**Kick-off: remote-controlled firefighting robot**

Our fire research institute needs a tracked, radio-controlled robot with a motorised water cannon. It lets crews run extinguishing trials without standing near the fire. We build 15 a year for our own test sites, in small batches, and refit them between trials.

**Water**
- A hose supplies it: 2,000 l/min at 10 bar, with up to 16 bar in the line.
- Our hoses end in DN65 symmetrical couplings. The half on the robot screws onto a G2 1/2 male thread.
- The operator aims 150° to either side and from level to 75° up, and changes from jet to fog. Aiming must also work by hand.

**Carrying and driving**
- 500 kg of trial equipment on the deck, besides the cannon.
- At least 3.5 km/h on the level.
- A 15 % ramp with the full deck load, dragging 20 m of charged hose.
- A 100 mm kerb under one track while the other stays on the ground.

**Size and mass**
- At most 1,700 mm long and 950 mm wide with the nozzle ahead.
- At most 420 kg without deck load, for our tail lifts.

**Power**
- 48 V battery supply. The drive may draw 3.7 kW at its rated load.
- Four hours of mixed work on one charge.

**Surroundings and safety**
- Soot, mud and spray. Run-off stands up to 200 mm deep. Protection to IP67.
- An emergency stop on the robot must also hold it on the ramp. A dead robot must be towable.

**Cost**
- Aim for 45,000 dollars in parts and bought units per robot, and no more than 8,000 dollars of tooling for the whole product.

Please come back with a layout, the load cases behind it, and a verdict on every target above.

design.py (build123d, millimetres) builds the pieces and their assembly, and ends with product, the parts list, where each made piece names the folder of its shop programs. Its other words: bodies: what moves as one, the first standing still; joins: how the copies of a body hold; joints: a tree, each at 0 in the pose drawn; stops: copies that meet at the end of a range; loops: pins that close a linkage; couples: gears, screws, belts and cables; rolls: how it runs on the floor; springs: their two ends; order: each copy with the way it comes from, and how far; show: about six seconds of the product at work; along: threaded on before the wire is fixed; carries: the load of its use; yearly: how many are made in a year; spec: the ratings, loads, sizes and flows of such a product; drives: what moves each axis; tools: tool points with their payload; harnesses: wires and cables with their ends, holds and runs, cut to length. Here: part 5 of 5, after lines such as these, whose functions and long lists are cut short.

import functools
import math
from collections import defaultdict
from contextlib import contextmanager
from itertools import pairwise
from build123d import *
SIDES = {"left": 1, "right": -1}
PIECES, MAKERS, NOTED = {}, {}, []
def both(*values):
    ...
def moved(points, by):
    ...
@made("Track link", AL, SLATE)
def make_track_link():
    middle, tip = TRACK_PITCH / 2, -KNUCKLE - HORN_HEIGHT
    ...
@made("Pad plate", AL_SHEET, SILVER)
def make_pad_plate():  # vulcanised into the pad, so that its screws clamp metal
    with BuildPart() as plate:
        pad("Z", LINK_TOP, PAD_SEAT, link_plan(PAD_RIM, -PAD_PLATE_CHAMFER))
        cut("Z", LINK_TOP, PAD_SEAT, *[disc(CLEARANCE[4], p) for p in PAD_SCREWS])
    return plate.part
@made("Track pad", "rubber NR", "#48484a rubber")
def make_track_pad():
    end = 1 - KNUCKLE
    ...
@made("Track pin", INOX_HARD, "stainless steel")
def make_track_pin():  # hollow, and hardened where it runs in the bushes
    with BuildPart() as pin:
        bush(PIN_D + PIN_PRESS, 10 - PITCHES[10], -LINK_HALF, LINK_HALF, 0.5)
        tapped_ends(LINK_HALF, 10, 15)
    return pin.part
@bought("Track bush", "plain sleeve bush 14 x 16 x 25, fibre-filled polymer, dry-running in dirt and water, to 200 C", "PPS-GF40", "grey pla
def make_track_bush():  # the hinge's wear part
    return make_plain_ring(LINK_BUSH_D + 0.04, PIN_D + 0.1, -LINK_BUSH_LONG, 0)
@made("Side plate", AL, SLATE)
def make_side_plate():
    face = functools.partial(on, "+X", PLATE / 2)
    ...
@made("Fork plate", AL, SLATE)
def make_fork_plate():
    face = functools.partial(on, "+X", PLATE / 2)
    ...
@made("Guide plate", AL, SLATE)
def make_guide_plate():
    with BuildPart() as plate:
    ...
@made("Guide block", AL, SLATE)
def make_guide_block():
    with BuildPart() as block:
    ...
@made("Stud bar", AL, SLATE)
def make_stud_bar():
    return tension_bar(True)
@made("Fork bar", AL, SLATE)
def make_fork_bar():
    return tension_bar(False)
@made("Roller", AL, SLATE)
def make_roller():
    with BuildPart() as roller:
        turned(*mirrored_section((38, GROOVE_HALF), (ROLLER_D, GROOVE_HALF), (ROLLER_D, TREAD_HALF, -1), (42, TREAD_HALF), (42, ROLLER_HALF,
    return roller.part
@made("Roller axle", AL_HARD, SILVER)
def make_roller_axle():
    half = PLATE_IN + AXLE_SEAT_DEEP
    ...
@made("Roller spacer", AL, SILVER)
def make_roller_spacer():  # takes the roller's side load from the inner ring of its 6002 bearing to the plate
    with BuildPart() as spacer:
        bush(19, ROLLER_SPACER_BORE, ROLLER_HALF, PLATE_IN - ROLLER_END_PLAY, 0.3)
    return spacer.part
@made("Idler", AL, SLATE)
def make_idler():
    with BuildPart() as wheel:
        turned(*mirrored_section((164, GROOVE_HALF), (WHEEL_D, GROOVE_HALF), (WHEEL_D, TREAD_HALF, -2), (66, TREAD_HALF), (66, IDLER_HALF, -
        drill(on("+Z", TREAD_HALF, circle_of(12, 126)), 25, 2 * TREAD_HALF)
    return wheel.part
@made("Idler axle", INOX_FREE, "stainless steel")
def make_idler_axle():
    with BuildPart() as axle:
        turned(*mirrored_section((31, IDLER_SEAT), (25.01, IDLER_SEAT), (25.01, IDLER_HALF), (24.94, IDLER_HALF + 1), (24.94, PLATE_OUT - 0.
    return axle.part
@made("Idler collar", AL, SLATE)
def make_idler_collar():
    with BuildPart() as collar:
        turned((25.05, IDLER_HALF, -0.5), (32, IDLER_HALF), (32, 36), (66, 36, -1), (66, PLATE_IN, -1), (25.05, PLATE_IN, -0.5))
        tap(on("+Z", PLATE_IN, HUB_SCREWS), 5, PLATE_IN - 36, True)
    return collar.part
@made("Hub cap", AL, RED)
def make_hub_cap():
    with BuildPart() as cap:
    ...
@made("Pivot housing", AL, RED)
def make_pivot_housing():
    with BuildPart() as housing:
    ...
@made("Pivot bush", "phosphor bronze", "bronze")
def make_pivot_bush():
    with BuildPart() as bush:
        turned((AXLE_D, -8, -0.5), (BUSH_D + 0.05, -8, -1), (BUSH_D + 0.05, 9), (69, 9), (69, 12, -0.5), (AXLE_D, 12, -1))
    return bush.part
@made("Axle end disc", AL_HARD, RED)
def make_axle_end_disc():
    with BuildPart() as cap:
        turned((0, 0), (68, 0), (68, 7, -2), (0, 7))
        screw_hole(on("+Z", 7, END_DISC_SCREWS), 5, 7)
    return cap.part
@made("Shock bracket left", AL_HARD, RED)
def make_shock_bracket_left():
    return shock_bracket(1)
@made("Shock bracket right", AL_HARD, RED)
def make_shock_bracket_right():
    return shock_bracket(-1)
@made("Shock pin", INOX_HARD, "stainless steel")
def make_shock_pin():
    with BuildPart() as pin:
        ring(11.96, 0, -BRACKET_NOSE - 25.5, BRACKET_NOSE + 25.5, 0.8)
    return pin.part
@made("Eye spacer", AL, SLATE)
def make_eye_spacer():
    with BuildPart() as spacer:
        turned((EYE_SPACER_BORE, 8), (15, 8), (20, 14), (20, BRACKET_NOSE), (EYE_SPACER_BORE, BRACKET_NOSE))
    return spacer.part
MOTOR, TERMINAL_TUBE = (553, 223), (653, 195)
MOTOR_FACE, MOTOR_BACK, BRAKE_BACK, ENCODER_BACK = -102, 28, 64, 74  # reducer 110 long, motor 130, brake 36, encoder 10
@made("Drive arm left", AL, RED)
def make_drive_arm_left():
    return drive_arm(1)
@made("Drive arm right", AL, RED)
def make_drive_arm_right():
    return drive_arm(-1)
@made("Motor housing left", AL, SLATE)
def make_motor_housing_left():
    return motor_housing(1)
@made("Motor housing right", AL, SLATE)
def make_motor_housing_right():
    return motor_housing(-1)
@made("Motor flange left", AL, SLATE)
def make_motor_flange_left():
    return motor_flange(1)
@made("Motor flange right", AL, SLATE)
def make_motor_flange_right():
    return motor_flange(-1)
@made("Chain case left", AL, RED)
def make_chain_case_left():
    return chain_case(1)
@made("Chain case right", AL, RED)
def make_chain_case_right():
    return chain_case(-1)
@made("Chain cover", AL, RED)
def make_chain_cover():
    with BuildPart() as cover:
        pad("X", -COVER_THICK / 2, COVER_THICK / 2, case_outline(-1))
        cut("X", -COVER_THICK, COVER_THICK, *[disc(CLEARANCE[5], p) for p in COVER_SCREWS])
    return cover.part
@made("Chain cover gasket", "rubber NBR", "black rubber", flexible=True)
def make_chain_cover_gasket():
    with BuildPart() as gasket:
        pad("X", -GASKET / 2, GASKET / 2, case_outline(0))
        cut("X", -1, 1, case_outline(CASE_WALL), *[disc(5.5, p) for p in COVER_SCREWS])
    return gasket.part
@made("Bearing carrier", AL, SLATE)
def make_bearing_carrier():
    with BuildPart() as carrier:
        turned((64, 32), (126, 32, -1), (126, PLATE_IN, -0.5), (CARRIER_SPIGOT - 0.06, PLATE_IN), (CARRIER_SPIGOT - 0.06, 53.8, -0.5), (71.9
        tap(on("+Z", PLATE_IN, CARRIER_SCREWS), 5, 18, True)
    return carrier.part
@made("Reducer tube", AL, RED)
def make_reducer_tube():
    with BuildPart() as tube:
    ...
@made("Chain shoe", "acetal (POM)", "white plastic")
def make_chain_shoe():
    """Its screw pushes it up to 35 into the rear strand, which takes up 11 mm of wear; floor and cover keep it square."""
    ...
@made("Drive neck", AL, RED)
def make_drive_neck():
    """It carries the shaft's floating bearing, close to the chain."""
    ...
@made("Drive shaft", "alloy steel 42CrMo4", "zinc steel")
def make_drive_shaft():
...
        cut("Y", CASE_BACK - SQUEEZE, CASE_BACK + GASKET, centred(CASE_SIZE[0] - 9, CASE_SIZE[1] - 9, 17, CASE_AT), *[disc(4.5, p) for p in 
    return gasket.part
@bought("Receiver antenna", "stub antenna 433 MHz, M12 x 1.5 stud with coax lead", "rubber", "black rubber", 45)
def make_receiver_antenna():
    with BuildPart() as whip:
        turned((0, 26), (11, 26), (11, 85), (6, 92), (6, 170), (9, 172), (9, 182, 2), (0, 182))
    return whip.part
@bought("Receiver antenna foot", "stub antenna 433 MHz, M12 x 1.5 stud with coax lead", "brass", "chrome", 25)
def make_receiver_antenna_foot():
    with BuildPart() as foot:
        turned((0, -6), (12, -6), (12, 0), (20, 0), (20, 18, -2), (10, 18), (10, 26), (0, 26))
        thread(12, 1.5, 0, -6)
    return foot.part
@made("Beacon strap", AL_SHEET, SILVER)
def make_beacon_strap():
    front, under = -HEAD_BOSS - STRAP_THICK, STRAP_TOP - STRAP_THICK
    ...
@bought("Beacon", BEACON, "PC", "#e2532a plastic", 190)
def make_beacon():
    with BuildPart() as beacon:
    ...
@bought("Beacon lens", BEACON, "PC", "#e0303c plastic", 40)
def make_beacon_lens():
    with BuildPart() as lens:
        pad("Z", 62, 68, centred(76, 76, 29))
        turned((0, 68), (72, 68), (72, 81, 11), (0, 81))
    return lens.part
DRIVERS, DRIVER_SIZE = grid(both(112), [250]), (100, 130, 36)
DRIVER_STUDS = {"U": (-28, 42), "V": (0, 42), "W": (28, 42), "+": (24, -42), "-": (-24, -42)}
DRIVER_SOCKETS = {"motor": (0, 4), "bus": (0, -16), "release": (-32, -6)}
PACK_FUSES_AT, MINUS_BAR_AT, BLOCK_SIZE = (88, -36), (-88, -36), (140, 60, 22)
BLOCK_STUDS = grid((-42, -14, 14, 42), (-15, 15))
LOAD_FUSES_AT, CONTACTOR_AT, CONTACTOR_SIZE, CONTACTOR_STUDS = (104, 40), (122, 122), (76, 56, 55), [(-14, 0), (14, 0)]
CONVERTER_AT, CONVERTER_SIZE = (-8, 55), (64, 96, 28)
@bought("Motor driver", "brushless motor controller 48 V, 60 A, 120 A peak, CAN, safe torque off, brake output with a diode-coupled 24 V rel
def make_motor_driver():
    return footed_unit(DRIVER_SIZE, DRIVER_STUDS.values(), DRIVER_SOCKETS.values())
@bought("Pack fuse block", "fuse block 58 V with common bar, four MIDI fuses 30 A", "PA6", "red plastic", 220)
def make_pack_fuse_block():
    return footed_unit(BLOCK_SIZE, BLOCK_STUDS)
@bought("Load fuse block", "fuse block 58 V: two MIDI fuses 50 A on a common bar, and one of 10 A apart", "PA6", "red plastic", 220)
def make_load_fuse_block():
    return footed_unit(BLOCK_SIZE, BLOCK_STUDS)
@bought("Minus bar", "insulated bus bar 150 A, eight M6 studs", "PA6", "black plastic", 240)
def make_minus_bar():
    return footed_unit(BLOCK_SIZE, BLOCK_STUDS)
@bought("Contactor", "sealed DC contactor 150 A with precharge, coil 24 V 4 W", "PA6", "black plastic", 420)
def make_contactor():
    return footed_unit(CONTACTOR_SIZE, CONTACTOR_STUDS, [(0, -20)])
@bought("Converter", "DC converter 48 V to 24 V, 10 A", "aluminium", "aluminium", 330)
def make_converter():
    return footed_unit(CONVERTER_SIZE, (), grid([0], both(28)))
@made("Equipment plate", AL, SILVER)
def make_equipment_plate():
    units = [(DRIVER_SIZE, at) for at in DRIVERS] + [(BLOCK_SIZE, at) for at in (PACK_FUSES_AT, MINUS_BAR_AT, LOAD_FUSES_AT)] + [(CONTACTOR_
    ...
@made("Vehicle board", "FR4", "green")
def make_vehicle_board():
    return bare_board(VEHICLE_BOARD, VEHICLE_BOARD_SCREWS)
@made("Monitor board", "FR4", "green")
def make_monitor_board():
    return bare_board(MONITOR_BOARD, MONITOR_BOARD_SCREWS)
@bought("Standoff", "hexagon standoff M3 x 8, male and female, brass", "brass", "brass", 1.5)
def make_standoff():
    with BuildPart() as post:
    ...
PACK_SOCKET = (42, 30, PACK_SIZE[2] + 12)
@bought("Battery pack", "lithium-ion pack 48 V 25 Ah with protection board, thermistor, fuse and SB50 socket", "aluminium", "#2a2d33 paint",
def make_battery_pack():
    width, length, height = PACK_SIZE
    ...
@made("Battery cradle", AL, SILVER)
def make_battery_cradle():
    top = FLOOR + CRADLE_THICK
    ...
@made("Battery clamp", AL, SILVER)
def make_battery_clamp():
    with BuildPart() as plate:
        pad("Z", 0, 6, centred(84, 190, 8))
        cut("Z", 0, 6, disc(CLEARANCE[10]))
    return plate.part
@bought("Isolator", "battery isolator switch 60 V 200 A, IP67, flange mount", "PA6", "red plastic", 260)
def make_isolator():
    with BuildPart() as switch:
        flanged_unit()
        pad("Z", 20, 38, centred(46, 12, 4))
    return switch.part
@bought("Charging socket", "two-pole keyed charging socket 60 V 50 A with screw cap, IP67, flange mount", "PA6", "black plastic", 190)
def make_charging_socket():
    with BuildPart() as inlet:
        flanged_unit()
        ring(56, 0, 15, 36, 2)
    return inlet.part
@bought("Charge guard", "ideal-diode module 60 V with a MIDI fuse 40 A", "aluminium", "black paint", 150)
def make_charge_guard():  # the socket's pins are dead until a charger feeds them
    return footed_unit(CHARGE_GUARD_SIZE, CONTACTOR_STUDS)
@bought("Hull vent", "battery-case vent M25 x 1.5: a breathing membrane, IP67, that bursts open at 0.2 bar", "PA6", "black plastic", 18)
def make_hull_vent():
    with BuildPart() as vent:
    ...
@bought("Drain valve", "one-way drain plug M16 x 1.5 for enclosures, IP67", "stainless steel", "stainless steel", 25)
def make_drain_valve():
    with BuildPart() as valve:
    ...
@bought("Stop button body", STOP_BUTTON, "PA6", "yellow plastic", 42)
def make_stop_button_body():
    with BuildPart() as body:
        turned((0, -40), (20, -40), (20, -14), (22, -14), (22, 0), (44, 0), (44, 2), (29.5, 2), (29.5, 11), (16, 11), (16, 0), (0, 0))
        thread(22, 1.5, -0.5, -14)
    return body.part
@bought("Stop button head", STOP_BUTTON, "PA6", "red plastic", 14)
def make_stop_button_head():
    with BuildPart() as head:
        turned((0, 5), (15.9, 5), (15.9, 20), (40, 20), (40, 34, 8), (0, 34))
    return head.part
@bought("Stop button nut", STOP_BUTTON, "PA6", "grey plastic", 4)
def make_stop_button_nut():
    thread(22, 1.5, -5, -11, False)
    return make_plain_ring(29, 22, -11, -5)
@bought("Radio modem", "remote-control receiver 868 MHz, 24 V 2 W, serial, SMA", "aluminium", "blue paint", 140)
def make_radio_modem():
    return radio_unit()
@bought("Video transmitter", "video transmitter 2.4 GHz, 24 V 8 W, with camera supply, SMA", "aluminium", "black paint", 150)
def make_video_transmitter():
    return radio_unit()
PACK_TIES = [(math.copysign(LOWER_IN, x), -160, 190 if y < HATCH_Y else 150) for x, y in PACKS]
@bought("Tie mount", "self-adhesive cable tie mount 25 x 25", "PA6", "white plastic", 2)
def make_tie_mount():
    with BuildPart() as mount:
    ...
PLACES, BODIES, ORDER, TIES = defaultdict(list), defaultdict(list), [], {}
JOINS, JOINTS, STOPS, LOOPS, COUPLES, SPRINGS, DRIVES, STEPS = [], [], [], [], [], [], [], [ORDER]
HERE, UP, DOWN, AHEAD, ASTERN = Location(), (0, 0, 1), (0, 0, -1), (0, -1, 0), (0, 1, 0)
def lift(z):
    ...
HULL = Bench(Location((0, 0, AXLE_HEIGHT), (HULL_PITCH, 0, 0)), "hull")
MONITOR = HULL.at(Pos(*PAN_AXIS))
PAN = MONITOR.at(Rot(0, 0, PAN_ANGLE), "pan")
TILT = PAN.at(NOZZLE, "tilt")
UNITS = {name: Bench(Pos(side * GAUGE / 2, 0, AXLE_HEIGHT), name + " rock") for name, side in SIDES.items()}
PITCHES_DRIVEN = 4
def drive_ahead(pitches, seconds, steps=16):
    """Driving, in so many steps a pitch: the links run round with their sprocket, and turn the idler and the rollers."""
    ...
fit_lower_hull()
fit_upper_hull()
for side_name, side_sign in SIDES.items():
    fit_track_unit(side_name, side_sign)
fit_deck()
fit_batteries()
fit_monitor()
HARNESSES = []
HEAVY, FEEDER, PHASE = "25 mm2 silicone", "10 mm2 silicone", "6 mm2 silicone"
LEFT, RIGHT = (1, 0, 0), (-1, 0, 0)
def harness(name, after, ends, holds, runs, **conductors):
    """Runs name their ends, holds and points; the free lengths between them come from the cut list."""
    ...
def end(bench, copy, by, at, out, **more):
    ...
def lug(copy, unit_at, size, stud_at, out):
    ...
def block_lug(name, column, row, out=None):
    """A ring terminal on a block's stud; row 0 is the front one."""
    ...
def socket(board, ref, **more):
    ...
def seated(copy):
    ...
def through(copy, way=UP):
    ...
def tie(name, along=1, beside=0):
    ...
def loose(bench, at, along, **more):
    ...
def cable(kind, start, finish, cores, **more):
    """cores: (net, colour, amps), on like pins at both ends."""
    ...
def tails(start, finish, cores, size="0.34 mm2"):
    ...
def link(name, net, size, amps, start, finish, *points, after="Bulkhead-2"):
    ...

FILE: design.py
def wire_power():
    h, top = HULL.point, TRAY_TOP + CONVERTER_SIZE[2] + 4
    for k, (x, y) in enumerate(PACKS):
        s, front = math.copysign(1, x), y < HATCH_Y
        plug = (x + s * PACK_SOCKET[0], y + s * PACK_SOCKET[1], FLOOR + PACK_SOCKET[2])
        z = PACK_TIES[k][2]
        plus, minus = [at[0] + BLOCK_STUDS[2 * k][0] for at in (PACK_FUSES_AT, MINUS_BAR_AT)]
        harness(f"Pack lead {k + 1}", "Bulkhead-2",
                {"pack": end(HULL, f"Battery pack-{k + 1}", "SB50", plug, (s, 0, 0), row=HULL.way(ASTERN), after="Battery clamp-1", keyed="the packs are alike"),
                 "plus": block_lug("Pack fuse block", k, 0), "minus": block_lug("Minus bar", k, 0)},
                {"tie": tie(f"pack {k}"), "fork": loose(HULL, (s * 165, -75, z), (-s * 0.8, 0.6, 0))},
                [["pack", h(s * 190, plug[1] - 10, 285), "tie", "fork"], ["fork", h(plus, -86, 115), "plus"], ["fork", h(minus, -86, 115), "minus"]],
                wires=[[f"PACK{k + 1}", "pack.1", "plus.1", PHASE + " red", 22], ["0V", "pack.2", "minus.1", PHASE + " black", 22]])
    isolator, inlet = [[end(seated(copy), copy, "ring M6", (x, y, -30), (0, -1, 0), row=HULL.way(AHEAD)) for x, y in CONTACTOR_STUDS] for copy in ("Isolator-1", "Charging socket-1")]
    guard = [end(seated("Charge guard-1"), "Charge guard-1", "ring M6", (x, y, CHARGE_GUARD_SIZE[2] + 4), (math.copysign(1, x), 0, 0), row=HULL.way(AHEAD)) for x, y in CONTACTOR_STUDS]
    contactor = functools.partial(lug, "Contactor-1", CONTACTOR_AT, CONTACTOR_SIZE)
    link("Isolator feed", "BATTERY", HEAVY, 80, block_lug("Pack fuse block", 0, 1), isolator[0], (50, 25, 120), (110, 200, 195), (152, 330, 195))
    link("Contactor feed", "48V", HEAVY, 80, isolator[1], contactor(CONTACTOR_STUDS[1], ASTERN), (184, 335, 160), (165, 230, 145))
    link("Charge plus", "CHARGE", FEEDER, 30, inlet[1], guard[0], (-130, 350, 180))
    link("Charge feed", "BATTERY", FEEDER, 30, guard[1], {**isolator[0], "out": HULL.way((-0.8, 0, 0.6))}, (75, 348, 180))
    link("Charge minus", "0V", FEEDER, 30, inlet[0], block_lug("Minus bar", 1, 1), (-184, 335, 145), (-165, 220, 160), (-140, 80, 165), (-102, 15, 110))
    link("Drive feed", "DRIVE", HEAVY, 75, contactor(CONTACTOR_STUDS[0], RIGHT), block_lug("Load fuse block", 0, 1), (58, 118, 100))
    link("Converter feed", "48V", PHASE, 5, contactor(CONTACTOR_STUDS[1], LEFT), block_lug("Load fuse block", 3, 1, LEFT), (185, 90, 85))
    converter = [end(HULL, "Converter-1", "Mini-Fit 2", (CONVERTER_AT[0], CONVERTER_AT[1] + y, top), UP, row=LEFT, keyed="label and lead length") for y in both(28)]
    harness("Converter input", "Bulkhead-2", {"plug": converter[0], "plus": block_lug("Load fuse block", 3, 0), "minus": block_lug("Minus bar", 3, 1)},
            {"fork": loose(HULL, (CONVERTER_AT[0], 22, 115), (0, -0.5, 0.87))}, [["plug", "fork"], ["fork", h(60, -10, 150), h(140, -10, 105), "plus"], ["fork", h(-35, 0, 130), "minus"]],
            wires=[["AUX48", "plus.1", "plug.1", "1 mm2 red", 5], ["0V", "minus.1", "plug.2", "1 mm2 black", 5]])
    harness("Converter output", "Bulkhead-2", {"a": converter[1], "b": socket("Vehicle", "J1")}, {}, [["a", h(-45, 70, 115), "b"]],
            wires=tails("a", "b", [("+24V", "red", 7.5), ("GND", "blue", 7.5)], "1 mm2"))
    harness("Contactor coil", "Bulkhead-2", {"a": socket("Vehicle", "J7"), "b": end(HULL, "Contactor-1", "Micro-Fit 2", (CONTACTOR_AT[0], CONTACTOR_AT[1] - 20, TRAY_TOP + CONTACTOR_SIZE[2] + 4), UP, row=LEFT)},
            {}, [{"via": ["a", h(-60, 125, 98), h(20, 118, 85), h(85, 105, 135), "b"], "cover": "sleeve"}], wires=tails("a", "b", [("SAFE", "red", 0.2), ("COIL", "blue", 0.2)]))


BUS = [("CANH", "yellow", 0.05), ("CANL", "green", 0.05), ("GND", "brown", 0.05)]
CONDUIT_LONG = 520


def wire_drive(name, side, k):
    h, unit, at, driver = HULL.point, UNITS[name], DRIVERS[side > 0], f"Motor driver-{k}"
    studs = {pole: lug(driver, at, DRIVER_SIZE, spot, (0, math.copysign(1, spot[1]), 0)) for pole, spot in DRIVER_STUDS.items()}
    plugs = {"motor": driver_plug(k, "motor", "Micro-Fit 2x5"), "bus": driver_plug(k, "bus", "Micro-Fit 2x2")}
    plus_way, minus_way = ([(118, -10, 110), (150, 60, 150), (150, 150, 135)], [(-70, 15, 110), (40, 110, 105), (75, 165, 88)]) if side > 0 else (
        [(85, -10, 105), (45, 55, 108), (15, 112, 78), (-55, 150, 80)], [(-130, 8, 100), (-172, 90, 110)])
    link(f"{name.title()} driver plus", name.upper() + "48", FEEDER, 38, block_lug("Load fuse block", 3 - k, 0), studs["+"], *plus_way)
    link(f"{name.title()} driver minus", "0V", FEEDER, 38, block_lug("Minus bar", 4 - 2 * k, 1), studs["-"], *minus_way)
    harness(f"{name.title()} driver bus", "Bulkhead-2", {"a": socket("Vehicle", f"J{3 + k}"), "b": plugs["bus"]}, {},
            [["a", *([h(-100, 150, 190), h(60, 215, 205)] if side > 0 else [h(-120, 180, 145)]), "b"]], cables=[cable("4x0.25 screened", "a", "b", BUS + [("STO", "white", 0.02)])])
    sensors = [(net, colour, 0.05) for net, colour in zip(("5V", "RETURN", "HALL_A", "HALL_B", "HALL_C", "ENC_A", "ENC_B", "NTC"), ("red", "blue", "white", "brown", "green", "yellow", "grey", "pink"))]
    harness(f"{name.title()} motor", f"@{name} track unit",
            {"motor": end(unit, f"Motor stator-{k}", "lead", (side * (MOTOR_BACK - 14), TERMINAL_TUBE[0] - 3, TERMINAL_TUBE[1] - 12), (-side, 0, 0), pitch=1),
             "sensors": plugs["motor"], **{pole: studs[pole] for pole in "UVW"}},
            {"housing": through(f"Conduit gland-{k + 2}"), "box": through(f"Conduit gland-{k}", DOWN), "fork": loose(HULL, (side * 100, 305, 205), DOWN)},
            [["motor", "housing"], {"via": ["housing", CONDUIT_LONG, h(side * 232, 635, 315), h(side * 160, 545, 410), h(side * 85, 448, 420), "box"], "cover": "grey conduit 16"},
             ["box", h(side * 72, 385, 268), "fork"], ["fork", "sensors"], *[["fork", pole] for pole in "UVW"]],
            wires=[[pole, f"motor.{pole}", pole + ".1", f"{PHASE} {colour}", 38] for pole, colour in zip("UVW", ("yellow", "green", "blue"))]
            + [[net, f"motor.{pin}", f"sensors.{pin}", "0.34 mm2 black", 0.9] for net, pin in (("BRAKE+", 9), ("BRAKE-", 10))],
            cables=[cable("8x0.14 screened robot cable", "motor", "sensors", sensors)])


def driver_plug(k, use, by):
    return end(HULL, f"Motor driver-{k}", by, (*moved([DRIVER_SOCKETS[use]], DRIVERS[2 - k])[0], TRAY_TOP + DRIVER_SIZE[2] + 4), UP, row=LEFT, keyed="label and lead length")


def wire_hull():
    h = HULL.point
    release = [("RELEASE+", "red", 0.9), ("RELEASE-", "blue", 0.9)]
    harness("Brake release", "Bulkhead-2", {"a": end(seated("Signal socket M12-1"), "Signal socket M12-1", "Micro-Fit 2x2", (0, 0, -8), DOWN, row=LEFT),
                                            **{name: driver_plug(k, "release", "Micro-Fit 2") for k, name in enumerate(SIDES, 1)}},
            {"tie": tie("release"), "fork": loose(HULL, (0, 255, 225), DOWN)},
            [{"via": ["a", h(90, 300, 335), h(30, 270, 340), "tie", "fork"], "cover": "sleeve"}, ["fork", h(70, 248, 175), "left"], ["fork", h(-120, 250, 185), "right"]],
            wires=[[net, f"a.{2 * k + pin}", f"{name}.{pin}", "0.5 mm2 " + colour, amps] for k, name in enumerate(SIDES) for pin, (net, colour, amps) in enumerate(release, 1)])
    harness("Stop button", "Bulkhead-2", {"a": socket("Vehicle", "J6"), "b": end(HULL, "Stop button body-1", "solder", (0, BOX_PORT_Y, BOX_TOP - 40), (0, -0.6, -0.8), row=LEFT, pitch=4)},
            {"tie": tie("stop")}, [["a", h(-110, 175, 200), h(-90, 240, 268), "tie", h(-5, 300, 275), h(0, 380, 262), "b"]],
            cables=[cable("4x0.34", "a", "b", [("AUX_24V", "brown", 0.2), ("SAFE", "white", 0.2), ("AUX_24V", "green", 0.05), ("STO", "yellow", 0.05)])])
    supply, radio_y = [("AUX_24V", "brown", 0.65), ("GND", "white", 0.65)], REAR_IN - 15
    for k, (name, side) in enumerate(SIDES.items(), 1):
        radio, x = ("Video transmitter-1", "Radio modem-1")[k - 1], side * RADIO_AT[0]
        harness(f"{name.title()} lamp", "Bulkhead-2", {"a": socket("Vehicle", f"J{7 + k}", fitted_in_place=True), "b": end(HULL, f"LED bar-{3 - k}", "lead", (side * LAMP_X, LAMP_FLOOR + 11, LAMP_Z), ASTERN)},
                {"rear": tie(name + " lamp rear", -1), "front": tie(name + " lamp front", -1)},
                [["a", *([h(-60, 0, 200), h(120, -40, 200)] if side > 0 else [h(-160, 0, 125)]), h(side * 176, -84, 110), "rear", "front", h(side * 170, -470, 240), "b"]],
                cables=[cable("2x0.34", "a", "b", [supply[0], (name.upper() + "_LAMP", "white", 0.65)])])
        harness(radio[:-2], "Bulkhead-2", {"a": socket("Vehicle", f"J{12 - k}"), "b": end(HULL, radio, f"Micro-Fit {2 * k}", (x, REAR_IN - 26, RADIO_AT[1] - 20), AHEAD, row=LEFT, keyed="label")},
                {"tie": tie("video")} if side > 0 else {},
                [["a", *([h(-70, 190, 205), h(0, 242, 262), "tie"] if side > 0 else [h(-160, 200, 190)]), "b"]],
                cables=[cable(f"{2 * k}x0.34", "a", "b", (supply + [("RADIO_TX", "green", 0.01), ("RADIO_RX", "yellow", 0.01)])[:2 * k])])
        harness(f"{name.title()} aerial", "Bulkhead-2", {"a": end(HULL, radio, "SMA", (x - side * 27, radio_y, RADIO_AT[1] + 5), (-side, 0, 0)),
                                                       "b": end(HULL, f"Whip antenna-{k}", "SMA", (side * BOX_WHIP, BOX_PORT_Y, BOX_TOP - 22), DOWN)},
                {}, [["a", h(side * 120, 390, 262), "b"]], cables=[{"kind": "coax RG316", "d": 2.5, "from": "a", "to": "b"}])
    harness("Drive camera", "Bulkhead-2", {"a": end(HULL, "Video transmitter-1", "M8 4", (RADIO_AT[0], REAR_IN - 26, RADIO_AT[1] + 15), AHEAD),
                                           "b": end(HULL, "Drive camera-1", "M8 4", (0, NOSE_FACE + 40, LAMP_Z), ASTERN)},
            {place: tie("camera " + place, -1) for place in ("bay", "rear", "front")},
            [["a", h(160, 220, 225), "bay", h(178, -84, 75), "rear", "front", h(110, -430, 200), "b"]], cables=[{"kind": "4x0.25 screened", "d": 5.3, "from": "a", "to": "b", "amps": 0.2}])


# The slack for the pan hangs behind the riser
PAN_LOOPS = [[(-70, 275, 505), (30, 305, 455), (140, 265, 455), (85, 195, 495)], [(-40, 275, 492), (30, 285, 445), (100, 250, 460), (35, 205, 500)]]


def wire_monitor():
    h, p = HULL.point, PAN.point
    power = [("MONITOR_24V", "brown", 5.8), ("GND", "blue", 5.8)]
    # Both cables are plugged to the vehicle board while the hull is open, and threaded through the connector plate as it goes on.
    # Their plugs are wired after that; unplugged at the receiver case and freed from the split glands, they let the monitor come off.
    for k, (name, kind, cores, plug, inlet) in enumerate((("Monitor supply", "2x1 screened grey robot cable", power, "M12 power", "Power socket M12-1"),
                                                          ("Monitor bus", "3x0.34 screened grey robot cable", BUS, "M12 4", "Signal socket M12-2"))):
        x, y = PANEL_GLANDS[k]
        harness(name, "Bulkhead-2", {"a": socket("Vehicle", f"J{2 + k}"), "b": end(seated(inlet), inlet, plug, (0, 0, 13), UP, after="@receiver", fitted_in_place=True)},
                {"tie": tie(name), "gland": {**through(f"Cable gland M16-{k + 1}"), "after": "@connector plate"}, "guide": {**through(f"Split gland M20-{k + 1}", DOWN), "after": "@pan swivel"}},
                [["a", h(x, 205, 200), "tie", "gland", *[h(*point) for point in PAN_LOOPS[k]], "guide", "b"]], cables=[cable(kind, "a", "b", cores, d=6.2)])
        harness(name + " tail", "Monitor board-1", {"a": end(seated(inlet), inlet, ("lead", "Micro-Fit 2x2")[k], (0, 0, -8), DOWN, row=PAN.way(LEFT)), "b": socket("Monitor", f"J{1 + k}")},
                {}, [["a", p(CASE_SOCKETS[k], 100, 817), "b"]], wires=tails("a", "b", cores, ("1 mm2", "0.34 mm2")[k]))

    def inside(gland):
        """Where the jacket ends, just inside a gland of the receiver case."""
        return {"by": "strip", **loose(seated(gland), (0, 0, -9), DOWN), "body": "pan"}
    glands = {use: f"Cable gland M12-{k}" for k, use in enumerate(("spray", "beacon", "tilt", "pan"), 1)}
    harness("Receiver aerial", "Monitor board-1", {"a": socket("Monitor", "J7", exit=PAN.way(DOWN)), "b": end(seated("Receiver antenna foot-1"), "Receiver antenna foot-1", "lead", (0, 0, -6), DOWN)},
            {}, [["a", p(-45, 80, 867), p(-39, 88, 867), "b"]], cables=[{"kind": "coax 1.13", "d": 1.13, "from": "a", "to": "b"}])

    def lead(use, ref, kind, unit, cores, *way, cover=None, **holds):
        outside = {"via": ["a", *way, "gland"], **({"cover": cover} if cover else {})}
        harness(f"{use.title()} lead", "Monitor board-1", {"a": unit, "strip": inside(glands[use]), "b": socket("Monitor", ref, fitted_in_place=True)},
                {"gland": through(glands[use], DOWN), **holds}, [outside, ["gland", "strip"], ["strip", "b"]], cables=[cable(kind, "a", "strip", cores, d=6 if len(cores) > 2 else 5.2)], wires=tails("strip", "b", cores))
    for k, (use, ref, kind, way) in enumerate((("pan", "J4", "6x0.34", []), ("tilt", "J3", "6x0.34 blue", [p(-161, -138, 736), p(-158, -85, 716), p(-135, -35, 702), p(-90, 15, 712)])), 1):
        cores = [(f"{use.upper()}_M2", "brown", 2.1), (f"{use.upper()}_M1", "white", 2.1), ("FUSED_24V", "pink", 0.05), ("GND", "grey", 0.05), *BUS[:2]]
        motor = f"Gearmotor case-{k}"
        lead(use, ref, kind, end(seated(motor), motor, "lead", (*CAN_GLAND, 175), DOWN), cores, "can", *way, can=through(f"Long gland M12-{k}"))
    lead("spray", "J5", "2x0.34 robot cable", end(TILT, "Actuator body-1", "lead", (42, ACTUATOR_Y - 3, ACTUATOR_GEARS), DOWN), [("SPRAY_M2", "brown", 1.4), ("SPRAY_M1", "white", 1.4)], p(60, -140, 750), p(85, -40, 750), cover="spiral")
    lead("beacon", "J6", "2x0.34", end(PAN, "Beacon-1", "lead", (BEACON_AT[0] + 38, BEACON_AT[1] + 12, STRAP_TOP + 5), LEFT), [("FUSED_24V", "brown", 0.2), ("BEACON", "white", 0.2)], p(70, 40, 846))


wire_power()
for drive_number, (side_name, side_sign) in enumerate(SIDES.items(), 1):
    wire_drive(side_name, side_sign, drive_number)
wire_hull()
wire_monitor()

def catalogue_entry(name):
    """A piece's entry, with the threads of what isn't a listed standard part."""
    entry = PIECES[name]
    if __name__ != "__main__" or not ("folder" in entry or "grams" in entry):
        return entry
    features = MAKERS[name].features
    tapped = [{"male": False, "d": h["d"], "pitch": h["pitch"], "from": list(h["place"].position), "to": list((h["place"] * lift(-h["depth"])).position)}
              for h in features["holes"] if h["kind"] == "tap"]
    return {**entry, "threads": features["threads"] + tapped} if features["threads"] or tapped else entry


def depth(joint):
    return next((1 + depth(parent) for parent in JOINTS if parent["moves"] == joint["on"]), 0)


def copies(name):
    shape = MAKERS[name]()
    return [Part(shape.wrapped.Moved(place.wrapped)) for place in PLACES[name]]


if __name__ == "__main__":
    assembly = Compound(children=[
        *copies("Track link"),  # Track link
        *copies("Pad plate"),  # Pad plate
        *copies("Track pad"),  # Track pad
        *copies("Track pin"),  # Track pin
        *copies("Track bush"),  # Track bush
        *copies("Side plate"),  # Side plate
        *copies("Fork plate"),  # Fork plate
        *copies("Guide plate"),  # Guide plate
        *copies("Guide block"),  # Guide block
        *copies("Stud bar"),  # Stud bar
        *copies("Fork bar"),  # Fork bar
        *copies("Roller"),  # Roller
        *copies("Roller axle"),  # Roller axle
        *copies("Roller spacer"),  # Roller spacer
        *copies("Idler"),  # Idler
        *copies("Idler axle"),  # Idler axle
        *copies("Idler collar"),  # Idler collar
        *copies("Hub cap"),  # Hub cap
        *copies("Pivot housing"),  # Pivot housing
        *copies("Pivot bush"),  # Pivot bush
        *copies("Axle end disc"),  # Axle end disc
        *copies("Shock bracket left"),  # Shock bracket left
        *copies("Shock bracket right"),  # Shock bracket right
        *copies("Shock pin"),  # Shock pin
        *copies("Eye spacer"),  # Eye spacer
        *copies("Drive arm left"),  # Drive arm left
        *copies("Drive arm right"),  # Drive arm right
        *copies("Motor housing left"),  # Motor housing left
        *copies("Motor housing right"),  # Motor housing right
        *copies("Motor flange left"),  # Motor flange left
        *copies("Motor flange right"),  # Motor flange right
        *copies("Chain case left"),  # Chain case left
        *copies("Chain case right"),  # Chain case right
        *copies("Chain cover"),  # Chain cover
        *copies("Chain cover gasket"),  # Chain cover gasket
        *copies("Bearing carrier"),  # Bearing carrier
        *copies("Reducer tube"),  # Reducer tube
        *copies("Chain shoe"),  # Chain shoe
        *copies("Drive neck"),  # Drive neck
        *copies("Drive shaft"),  # Drive shaft
        *copies("Track sprocket"),  # Track sprocket
        *copies("Sprocket flange"),  # Sprocket flange
        *copies("Shaft washer"),  # Shaft washer
        *copies("Small chain wheel"),  # Small chain wheel
        *copies("Large chain wheel"),  # Large chain wheel
        *copies("Drive chain"),  # Drive chain
        *copies("Reducer housing"),  # Reducer housing
        *copies("Reducer output"),  # Reducer output
        *copies("Reducer sun"),  # Reducer sun
        *copies("Motor stator"),  # Motor stator
        *copies("Motor rotor"),  # Motor rotor
        *copies("Brake body"),  # Brake body
        *copies("Brake disc"),  # Brake disc
        *copies("Motor encoder"),  # Motor encoder
        *copies("Filler plug"),  # Filler plug
        *copies("Shock cap"),  # Shock cap
        *copies("Shock body"),  # Shock body
        *copies("Preload ring"),  # Preload ring
        *copies("Shock rod"),  # Shock rod
        *copies("Spring seat"),  # Spring seat
        *copies("Bump stop"),  # Bump stop
        *copies("Rebound stop"),  # Rebound stop
        *copies("Front spring"),  # Front spring
        *copies("Rear spring"),  # Rear spring
        *copies("Rod end body"),  # Rod end body
        *copies("Rod end ball"),  # Rod end ball
        *copies("Shock extension"),  # Shock extension
        *copies("Side wall left"),  # Side wall left
        *copies("Side wall right"),  # Side wall right
        *copies("Lower wall"),  # Lower wall
        *copies("Floor"),  # Floor
        *copies("Bow plate"),  # Bow plate
        *copies("Tow plate"),  # Tow plate
        *copies("Tow doubler"),  # Tow doubler
        *copies("Nose"),  # Nose
        *copies("Rear wall"),  # Rear wall
        *copies("Bulkhead"),  # Bulkhead
        *copies("Deck"),  # Deck
        *copies("Deck gasket"),  # Deck gasket
        *copies("Lamp gasket"),  # Lamp gasket
        *copies("Flange gasket"),  # Flange gasket
        *copies("Feed gasket"),  # Feed gasket
        *copies("Hatch gasket"),  # Hatch gasket
        *copies("Connector plate gasket"),  # Connector plate gasket
        *copies("Hatch"),  # Hatch
        *copies("Connector plate"),  # Connector plate
        *copies("Pivot plate"),  # Pivot plate
        *copies("Rock axle"),  # Rock axle
        *copies("Thrust ring"),  # Thrust ring
        *copies("Shock mount"),  # Shock mount
        *copies("Rear box"),  # Rear box
        *copies("Camera bezel"),  # Camera bezel
        *copies("Drive camera"),  # Drive camera
        *copies("Camera window"),  # Camera window
        *copies("LED bar"),  # LED bar
        *copies("Eye bolt"),  # Eye bolt
        *copies("Whip antenna"),  # Whip antenna
        *copies("Action camera"),  # Action camera
        *copies("Action camera door"),  # Action camera door
        *copies("Feed pipe"),  # Feed pipe
        *copies("Inlet fitting"),  # Inlet fitting
        *copies("Inlet collar"),  # Inlet collar
        *copies("Deck fitting"),  # Deck fitting
        *copies("Hose coupling"),  # Hose coupling
        *copies("Conduit gland"),  # Conduit gland
        *copies("Cable gland M16"),  # Cable gland M16
        *copies("Cable gland M12"),  # Cable gland M12
        *copies("Long gland M12"),  # Long gland M12
        *copies("Split gland M20"),  # Split gland M20
        *copies("Power socket M12"),  # Power socket M12
        *copies("Signal socket M12"),  # Signal socket M12
        *copies("Socket cap"),  # Socket cap
        *copies("Pedestal"),  # Pedestal
        *copies("Base flange"),  # Base flange
        *copies("Riser"),  # Riser
        *copies("Tilt spindle"),  # Tilt spindle
        *copies("Swivel housing"),  # Swivel housing
        *copies("Swivel cover"),  # Swivel cover
        *copies("Worm wheel"),  # Worm wheel
        *copies("Worm"),  # Worm
        *copies("Worm coupling"),  # Worm coupling
        *copies("Motor adapter"),  # Motor adapter
        *copies("Worm end cap"),  # Worm end cap
        *copies("Can base"),  # Can base
        *copies("Motor can"),  # Motor can
        *copies("Can end"),  # Can end
        *copies("Gearmotor encoder"),  # Gearmotor encoder
        *copies("Gearmotor case"),  # Gearmotor case
        *copies("Gearmotor shaft"),  # Gearmotor shaft
        *copies("Override knob"),  # Override knob
        *copies("Knob insert"),  # Knob insert
        *copies("Knob shaft"),  # Knob shaft
        *copies("Knob sleeve"),  # Knob sleeve
        *copies("Circlip"),  # Circlip
        *copies("Weep valve"),  # Weep valve
        *copies("Grease nipple"),  # Grease nipple
        *copies("Stop collar"),  # Stop collar
        *copies("Cable guide"),  # Cable guide
        *copies("Head bend"),  # Head bend
        *copies("Loop bend"),  # Loop bend
        *copies("Outlet bend"),  # Outlet bend
        *copies("Outlet adapter"),  # Outlet adapter
        *copies("Nozzle gasket"),  # Nozzle gasket
        *copies("Nozzle base"),  # Nozzle base
        *copies("Nozzle barrel"),  # Nozzle barrel
        *copies("Vane spider"),  # Vane spider
        *copies("Nozzle stem"),  # Nozzle stem
        *copies("Baffle"),  # Baffle
        *copies("Spray sleeve"),  # Spray sleeve
        *copies("Bumper"),  # Bumper
        *copies("Actuator clamp"),  # Actuator clamp
        *copies("Actuator body"),  # Actuator body
        *copies("Actuator override cap"),  # Actuator override cap
        *copies("Actuator rod"),  # Actuator rod
        *copies("Actuator post"),  # Actuator post
        *copies("Receiver plate"),  # Receiver plate
        *copies("Receiver case"),  # Receiver case
        *copies("Receiver lid"),  # Receiver lid
        *copies("Receiver gasket"),  # Receiver gasket
        *copies("Receiver antenna"),  # Receiver antenna
        *copies("Receiver antenna foot"),  # Receiver antenna foot
        *copies("Beacon strap"),  # Beacon strap
        *copies("Beacon"),  # Beacon
        *copies("Beacon lens"),  # Beacon lens
        *copies("Motor driver"),  # Motor driver
        *copies("Pack fuse block"),  # Pack fuse block
        *copies("Load fuse block"),  # Load fuse block
        *copies("Minus bar"),  # Minus bar
        *copies("Contactor"),  # Contactor
        *copies("Converter"),  # Converter
        *copies("Equipment plate"),  # Equipment plate
        *copies("Vehicle board"),  # Vehicle board
        *copies("Monitor board"),  # Monitor board
        *copies("Standoff"),  # Standoff
        *copies("Battery pack"),  # Battery pack
        *copies("Battery cradle"),  # Battery cradle
        *copies("Battery clamp"),  # Battery clamp
        *copies("Isolator"),  # Isolator
        *copies("Charging socket"),  # Charging socket
        *copies("Charge guard"),  # Charge guard
        *copies("Hull vent"),  # Hull vent
        *copies("Drain valve"),  # Drain valve
        *copies("Stop button body"),  # Stop button body
        *copies("Stop button head"),  # Stop button head
        *copies("Stop button nut"),  # Stop button nut
        *copies("Radio modem"),  # Radio modem
        *copies("Video transmitter"),  # Video transmitter
        *copies("Tie mount"),  # Tie mount
        *copies("Cap screw M5x30"),  # Cap screw M5x30
        *copies("Cap screw M4x12"),  # Cap screw M4x12
        *copies("Cap screw M4x10"),  # Cap screw M4x10
        *copies("Button screw M6x16"),  # Button screw M6x16
        *copies("Cap screw M6x30"),  # Cap screw M6x30
        *copies("Cap screw M6x35"),  # Cap screw M6x35
        *copies("Button screw M5x16"),  # Button screw M5x16
        *copies("Button screw M6x25"),  # Button screw M6x25
        *copies("Cap screw M3x6"),  # Cap screw M3x6
        *copies("Button screw M6x12"),  # Button screw M6x12
        *copies("Button screw M6x20"),  # Button screw M6x20
        *copies("Dowel 6x16"),  # Dowel 6x16
        *copies("Cap screw M8x35"),  # Cap screw M8x35
        *copies("Cap screw M4x16"),  # Cap screw M4x16
        *copies("O-ring 46x2"),  # O-ring 46x2
        *copies("Cap screw M3x20"),  # Cap screw M3x20
        *copies("Cap screw M6x25"),  # Cap screw M6x25
        *copies("Cap screw M5x20"),  # Cap screw M5x20
        *copies("O-ring 75x3"),  # O-ring 75x3
        *copies("O-ring 76x5"),  # O-ring 76x5
        *copies("Button screw M5x20"),  # Button screw M5x20
        *copies("Cap screw M8x20"),  # Cap screw M8x20
        *copies("Set screw M10x16"),  # Set screw M10x16
        *copies("Key 12x8x70"),  # Key 12x8x70
        *copies("Button screw M8x20"),  # Button screw M8x20
        *copies("Bearing 6207 inner ring"),  # Bearing 6207 inner ring
        *copies("Bearing 6207 outer ring"),  # Bearing 6207 outer ring
        *copies("Button screw M8x16"),  # Button screw M8x16
        *copies("Shaft seal 45x72x8"),  # Shaft seal 45x72x8
        *copies("Bearing 6007 inner ring"),  # Bearing 6007 inner ring
        *copies("Bearing 6007 outer ring"),  # Bearing 6007 outer ring
        *copies("Shaft seal 35x62x7"),  # Shaft seal 35x62x7
        *copies("Bearing 6002 inner ring"),  # Bearing 6002 inner ring
        *copies("Bearing 6002 outer ring"),  # Bearing 6002 outer ring
        *copies("Button screw M10x20"),  # Button screw M10x20
        *copies("Cap screw M6x16"),  # Cap screw M6x16
        *copies("Bolt M16x140"),  # Bolt M16x140
        *copies("Thin nut M16"),  # Thin nut M16
        *copies("Nut M16"),  # Nut M16
        *copies("Bearing 6205 inner ring"),  # Bearing 6205 inner ring
        *copies("Bearing 6205 outer ring"),  # Bearing 6205 outer ring
        *copies("Cap screw M5x25"),  # Cap screw M5x25
        *copies("Button screw M10x12"),  # Button screw M10x12
        *copies("Button screw M4x10"),  # Button screw M4x10
        *copies("Cap screw M6x100"),  # Cap screw M6x100
        *copies("Cap screw M5x16"),  # Cap screw M5x16
        *copies("Cap screw M4x40"),  # Cap screw M4x40
        *copies("Cap screw M3x12"),  # Cap screw M3x12
        *copies("Cap screw M5x45"),  # Cap screw M5x45
        *copies("Key 8x7x40"),  # Key 8x7x40
        *copies("Bolt M10x70"),  # Bolt M10x70
        *copies("Nut M10"),  # Nut M10
        *copies("O-ring 17.5x2.5"),  # O-ring 17.5x2.5
        *copies("O-ring 46x3"),  # O-ring 46x3
        *copies("Set screw M4x10"),  # Set screw M4x10
        *copies("Thin nut M12"),  # Thin nut M12
        *copies("Cap screw M12x80"),  # Cap screw M12x80
        *copies("Thick washer M6"),  # Thick washer M6
        *copies("Set screw M8x12"),  # Set screw M8x12
        *copies("O-ring 172x3"),  # O-ring 172x3
        *copies("Button screw M8x25"),  # Button screw M8x25
        *copies("Stud M10x300"),  # Stud M10x300
        *copies("Thin nut M10"),  # Thin nut M10
        *copies("O-ring 83x3"),  # O-ring 83x3
        *copies("Bolt M16x45"),  # Bolt M16x45
        *copies("O-ring 93x3"),  # O-ring 93x3
        *copies("Dowel 5x16"),  # Dowel 5x16
        *copies("Set screw M6x12"),  # Set screw M6x12
        *copies("O-ring 82x2.5"),  # O-ring 82x2.5
        *copies("Bearing four-point inner ring"),  # Bearing four-point inner ring
        *copies("Bearing four-point outer ring"),  # Bearing four-point outer ring
        *copies("Key 10x6x28"),  # Key 10x6x28
        *copies("O-ring 72x2.5"),  # O-ring 72x2.5
        *copies("Bearing 7201 inner ring"),  # Bearing 7201 inner ring
        *copies("Bearing 7201 outer ring"),  # Bearing 7201 outer ring
        *copies("Key 4x4x10"),  # Key 4x4x10
        *copies("Shaft seal 12x19x5"),  # Shaft seal 12x19x5
        *copies("Set screw M6x8"),  # Set screw M6x8
        *copies("Cap screw M4x20"),  # Cap screw M4x20
        *copies("Set screw M5x10"),  # Set screw M5x10
        *copies("O-ring 70x3"),  # O-ring 70x3
        *copies("Cap screw M4x30"),  # Cap screw M4x30
        *copies("Nut M4"),  # Nut M4
        *copies("O-ring 79x3"),  # O-ring 79x3
        *copies("Set screw M6x10"),  # Set screw M6x10
        *copies("Button screw M10x40"),  # Button screw M10x40
        *copies("O-ring 68x2"),  # O-ring 68x2
        *copies("O-ring 99x3"),  # O-ring 99x3
        *copies("Cap screw M6x8"),  # Cap screw M6x8
        *copies("Cap screw M5x12"),  # Cap screw M5x12
        *copies("Cap screw M8x50"),  # Cap screw M8x50
        *copies("Button screw M5x12"),  # Button screw M5x12
        *copies("Cap screw M6x12"),  # Cap screw M6x12
        *copies("Set screw M5x6"),  # Set screw M5x6
    ])

product = {
    "name": "Tracked firefighting robot with water monitor",
    "yearly": 15,
    "pieces": {name: catalogue_entry(name) for name in PLACES},
    "bodies": dict(BODIES),
    "joins": JOINS,
    "joints": sorted(JOINTS, key=depth),
    "stops": STOPS,
    "loops": LOOPS,
    "couples": COUPLES,
    "springs": SPRINGS,
    "drives": DRIVES,
    "rolls": {"along": [0, -1, 0], "wheels": [["left track", "Track sprocket-1"], ["right track", "Track sprocket-2"]]},
    "tools": [{"on": "Baffle-1", "at": TILT.point(0, 0, BAFFLE_FACE), "payload_kg": 2}],  # the water in the nozzle
    "carries": [{"on": ["Deck-1"], "newtons": DECK_LOAD}, {"on": ["Nozzle barrel-1"], "newtons": JET_REACTION, "way": TILT.way(DOWN)}],  # deck load; the jet's reaction
    "harnesses": HARNESSES,
    "order": ORDER,
    "show": [*drive_ahead(PITCHES_DRIVEN, 2),
             {"move": {"pan": -30, "tilt": 25}, "seconds": 2.5},
             {"move": {"pan": 5, "tilt": -20, "spray": -SLEEVE_STROKE}, "seconds": 5}],
    "spec": {"size": [850, 1500, 1245],
             "grams": 330000,
             "volts": 48, "watts": 3700, "ip": 67, "run_hours": 4,  # watts at full power, hours at the 1.1 kW of mixed work
             "mates": [["Inlet fitting-1", "G2 1/2"]],
             "loads": [{"in": "Feed pipe-1", "bar": 16}, {"in": "Loop bend-1", "bar": 16}],
             "flows": [{"of": "water", "bar": 10, "in": HULL.point(0, INLET_END + 22, INLET_Z), "out": TILT.point((BAFFLE_D + SLEEVE_BORE) / 4, 0, BAFFLE_FACE), "bore": 3}]},
}
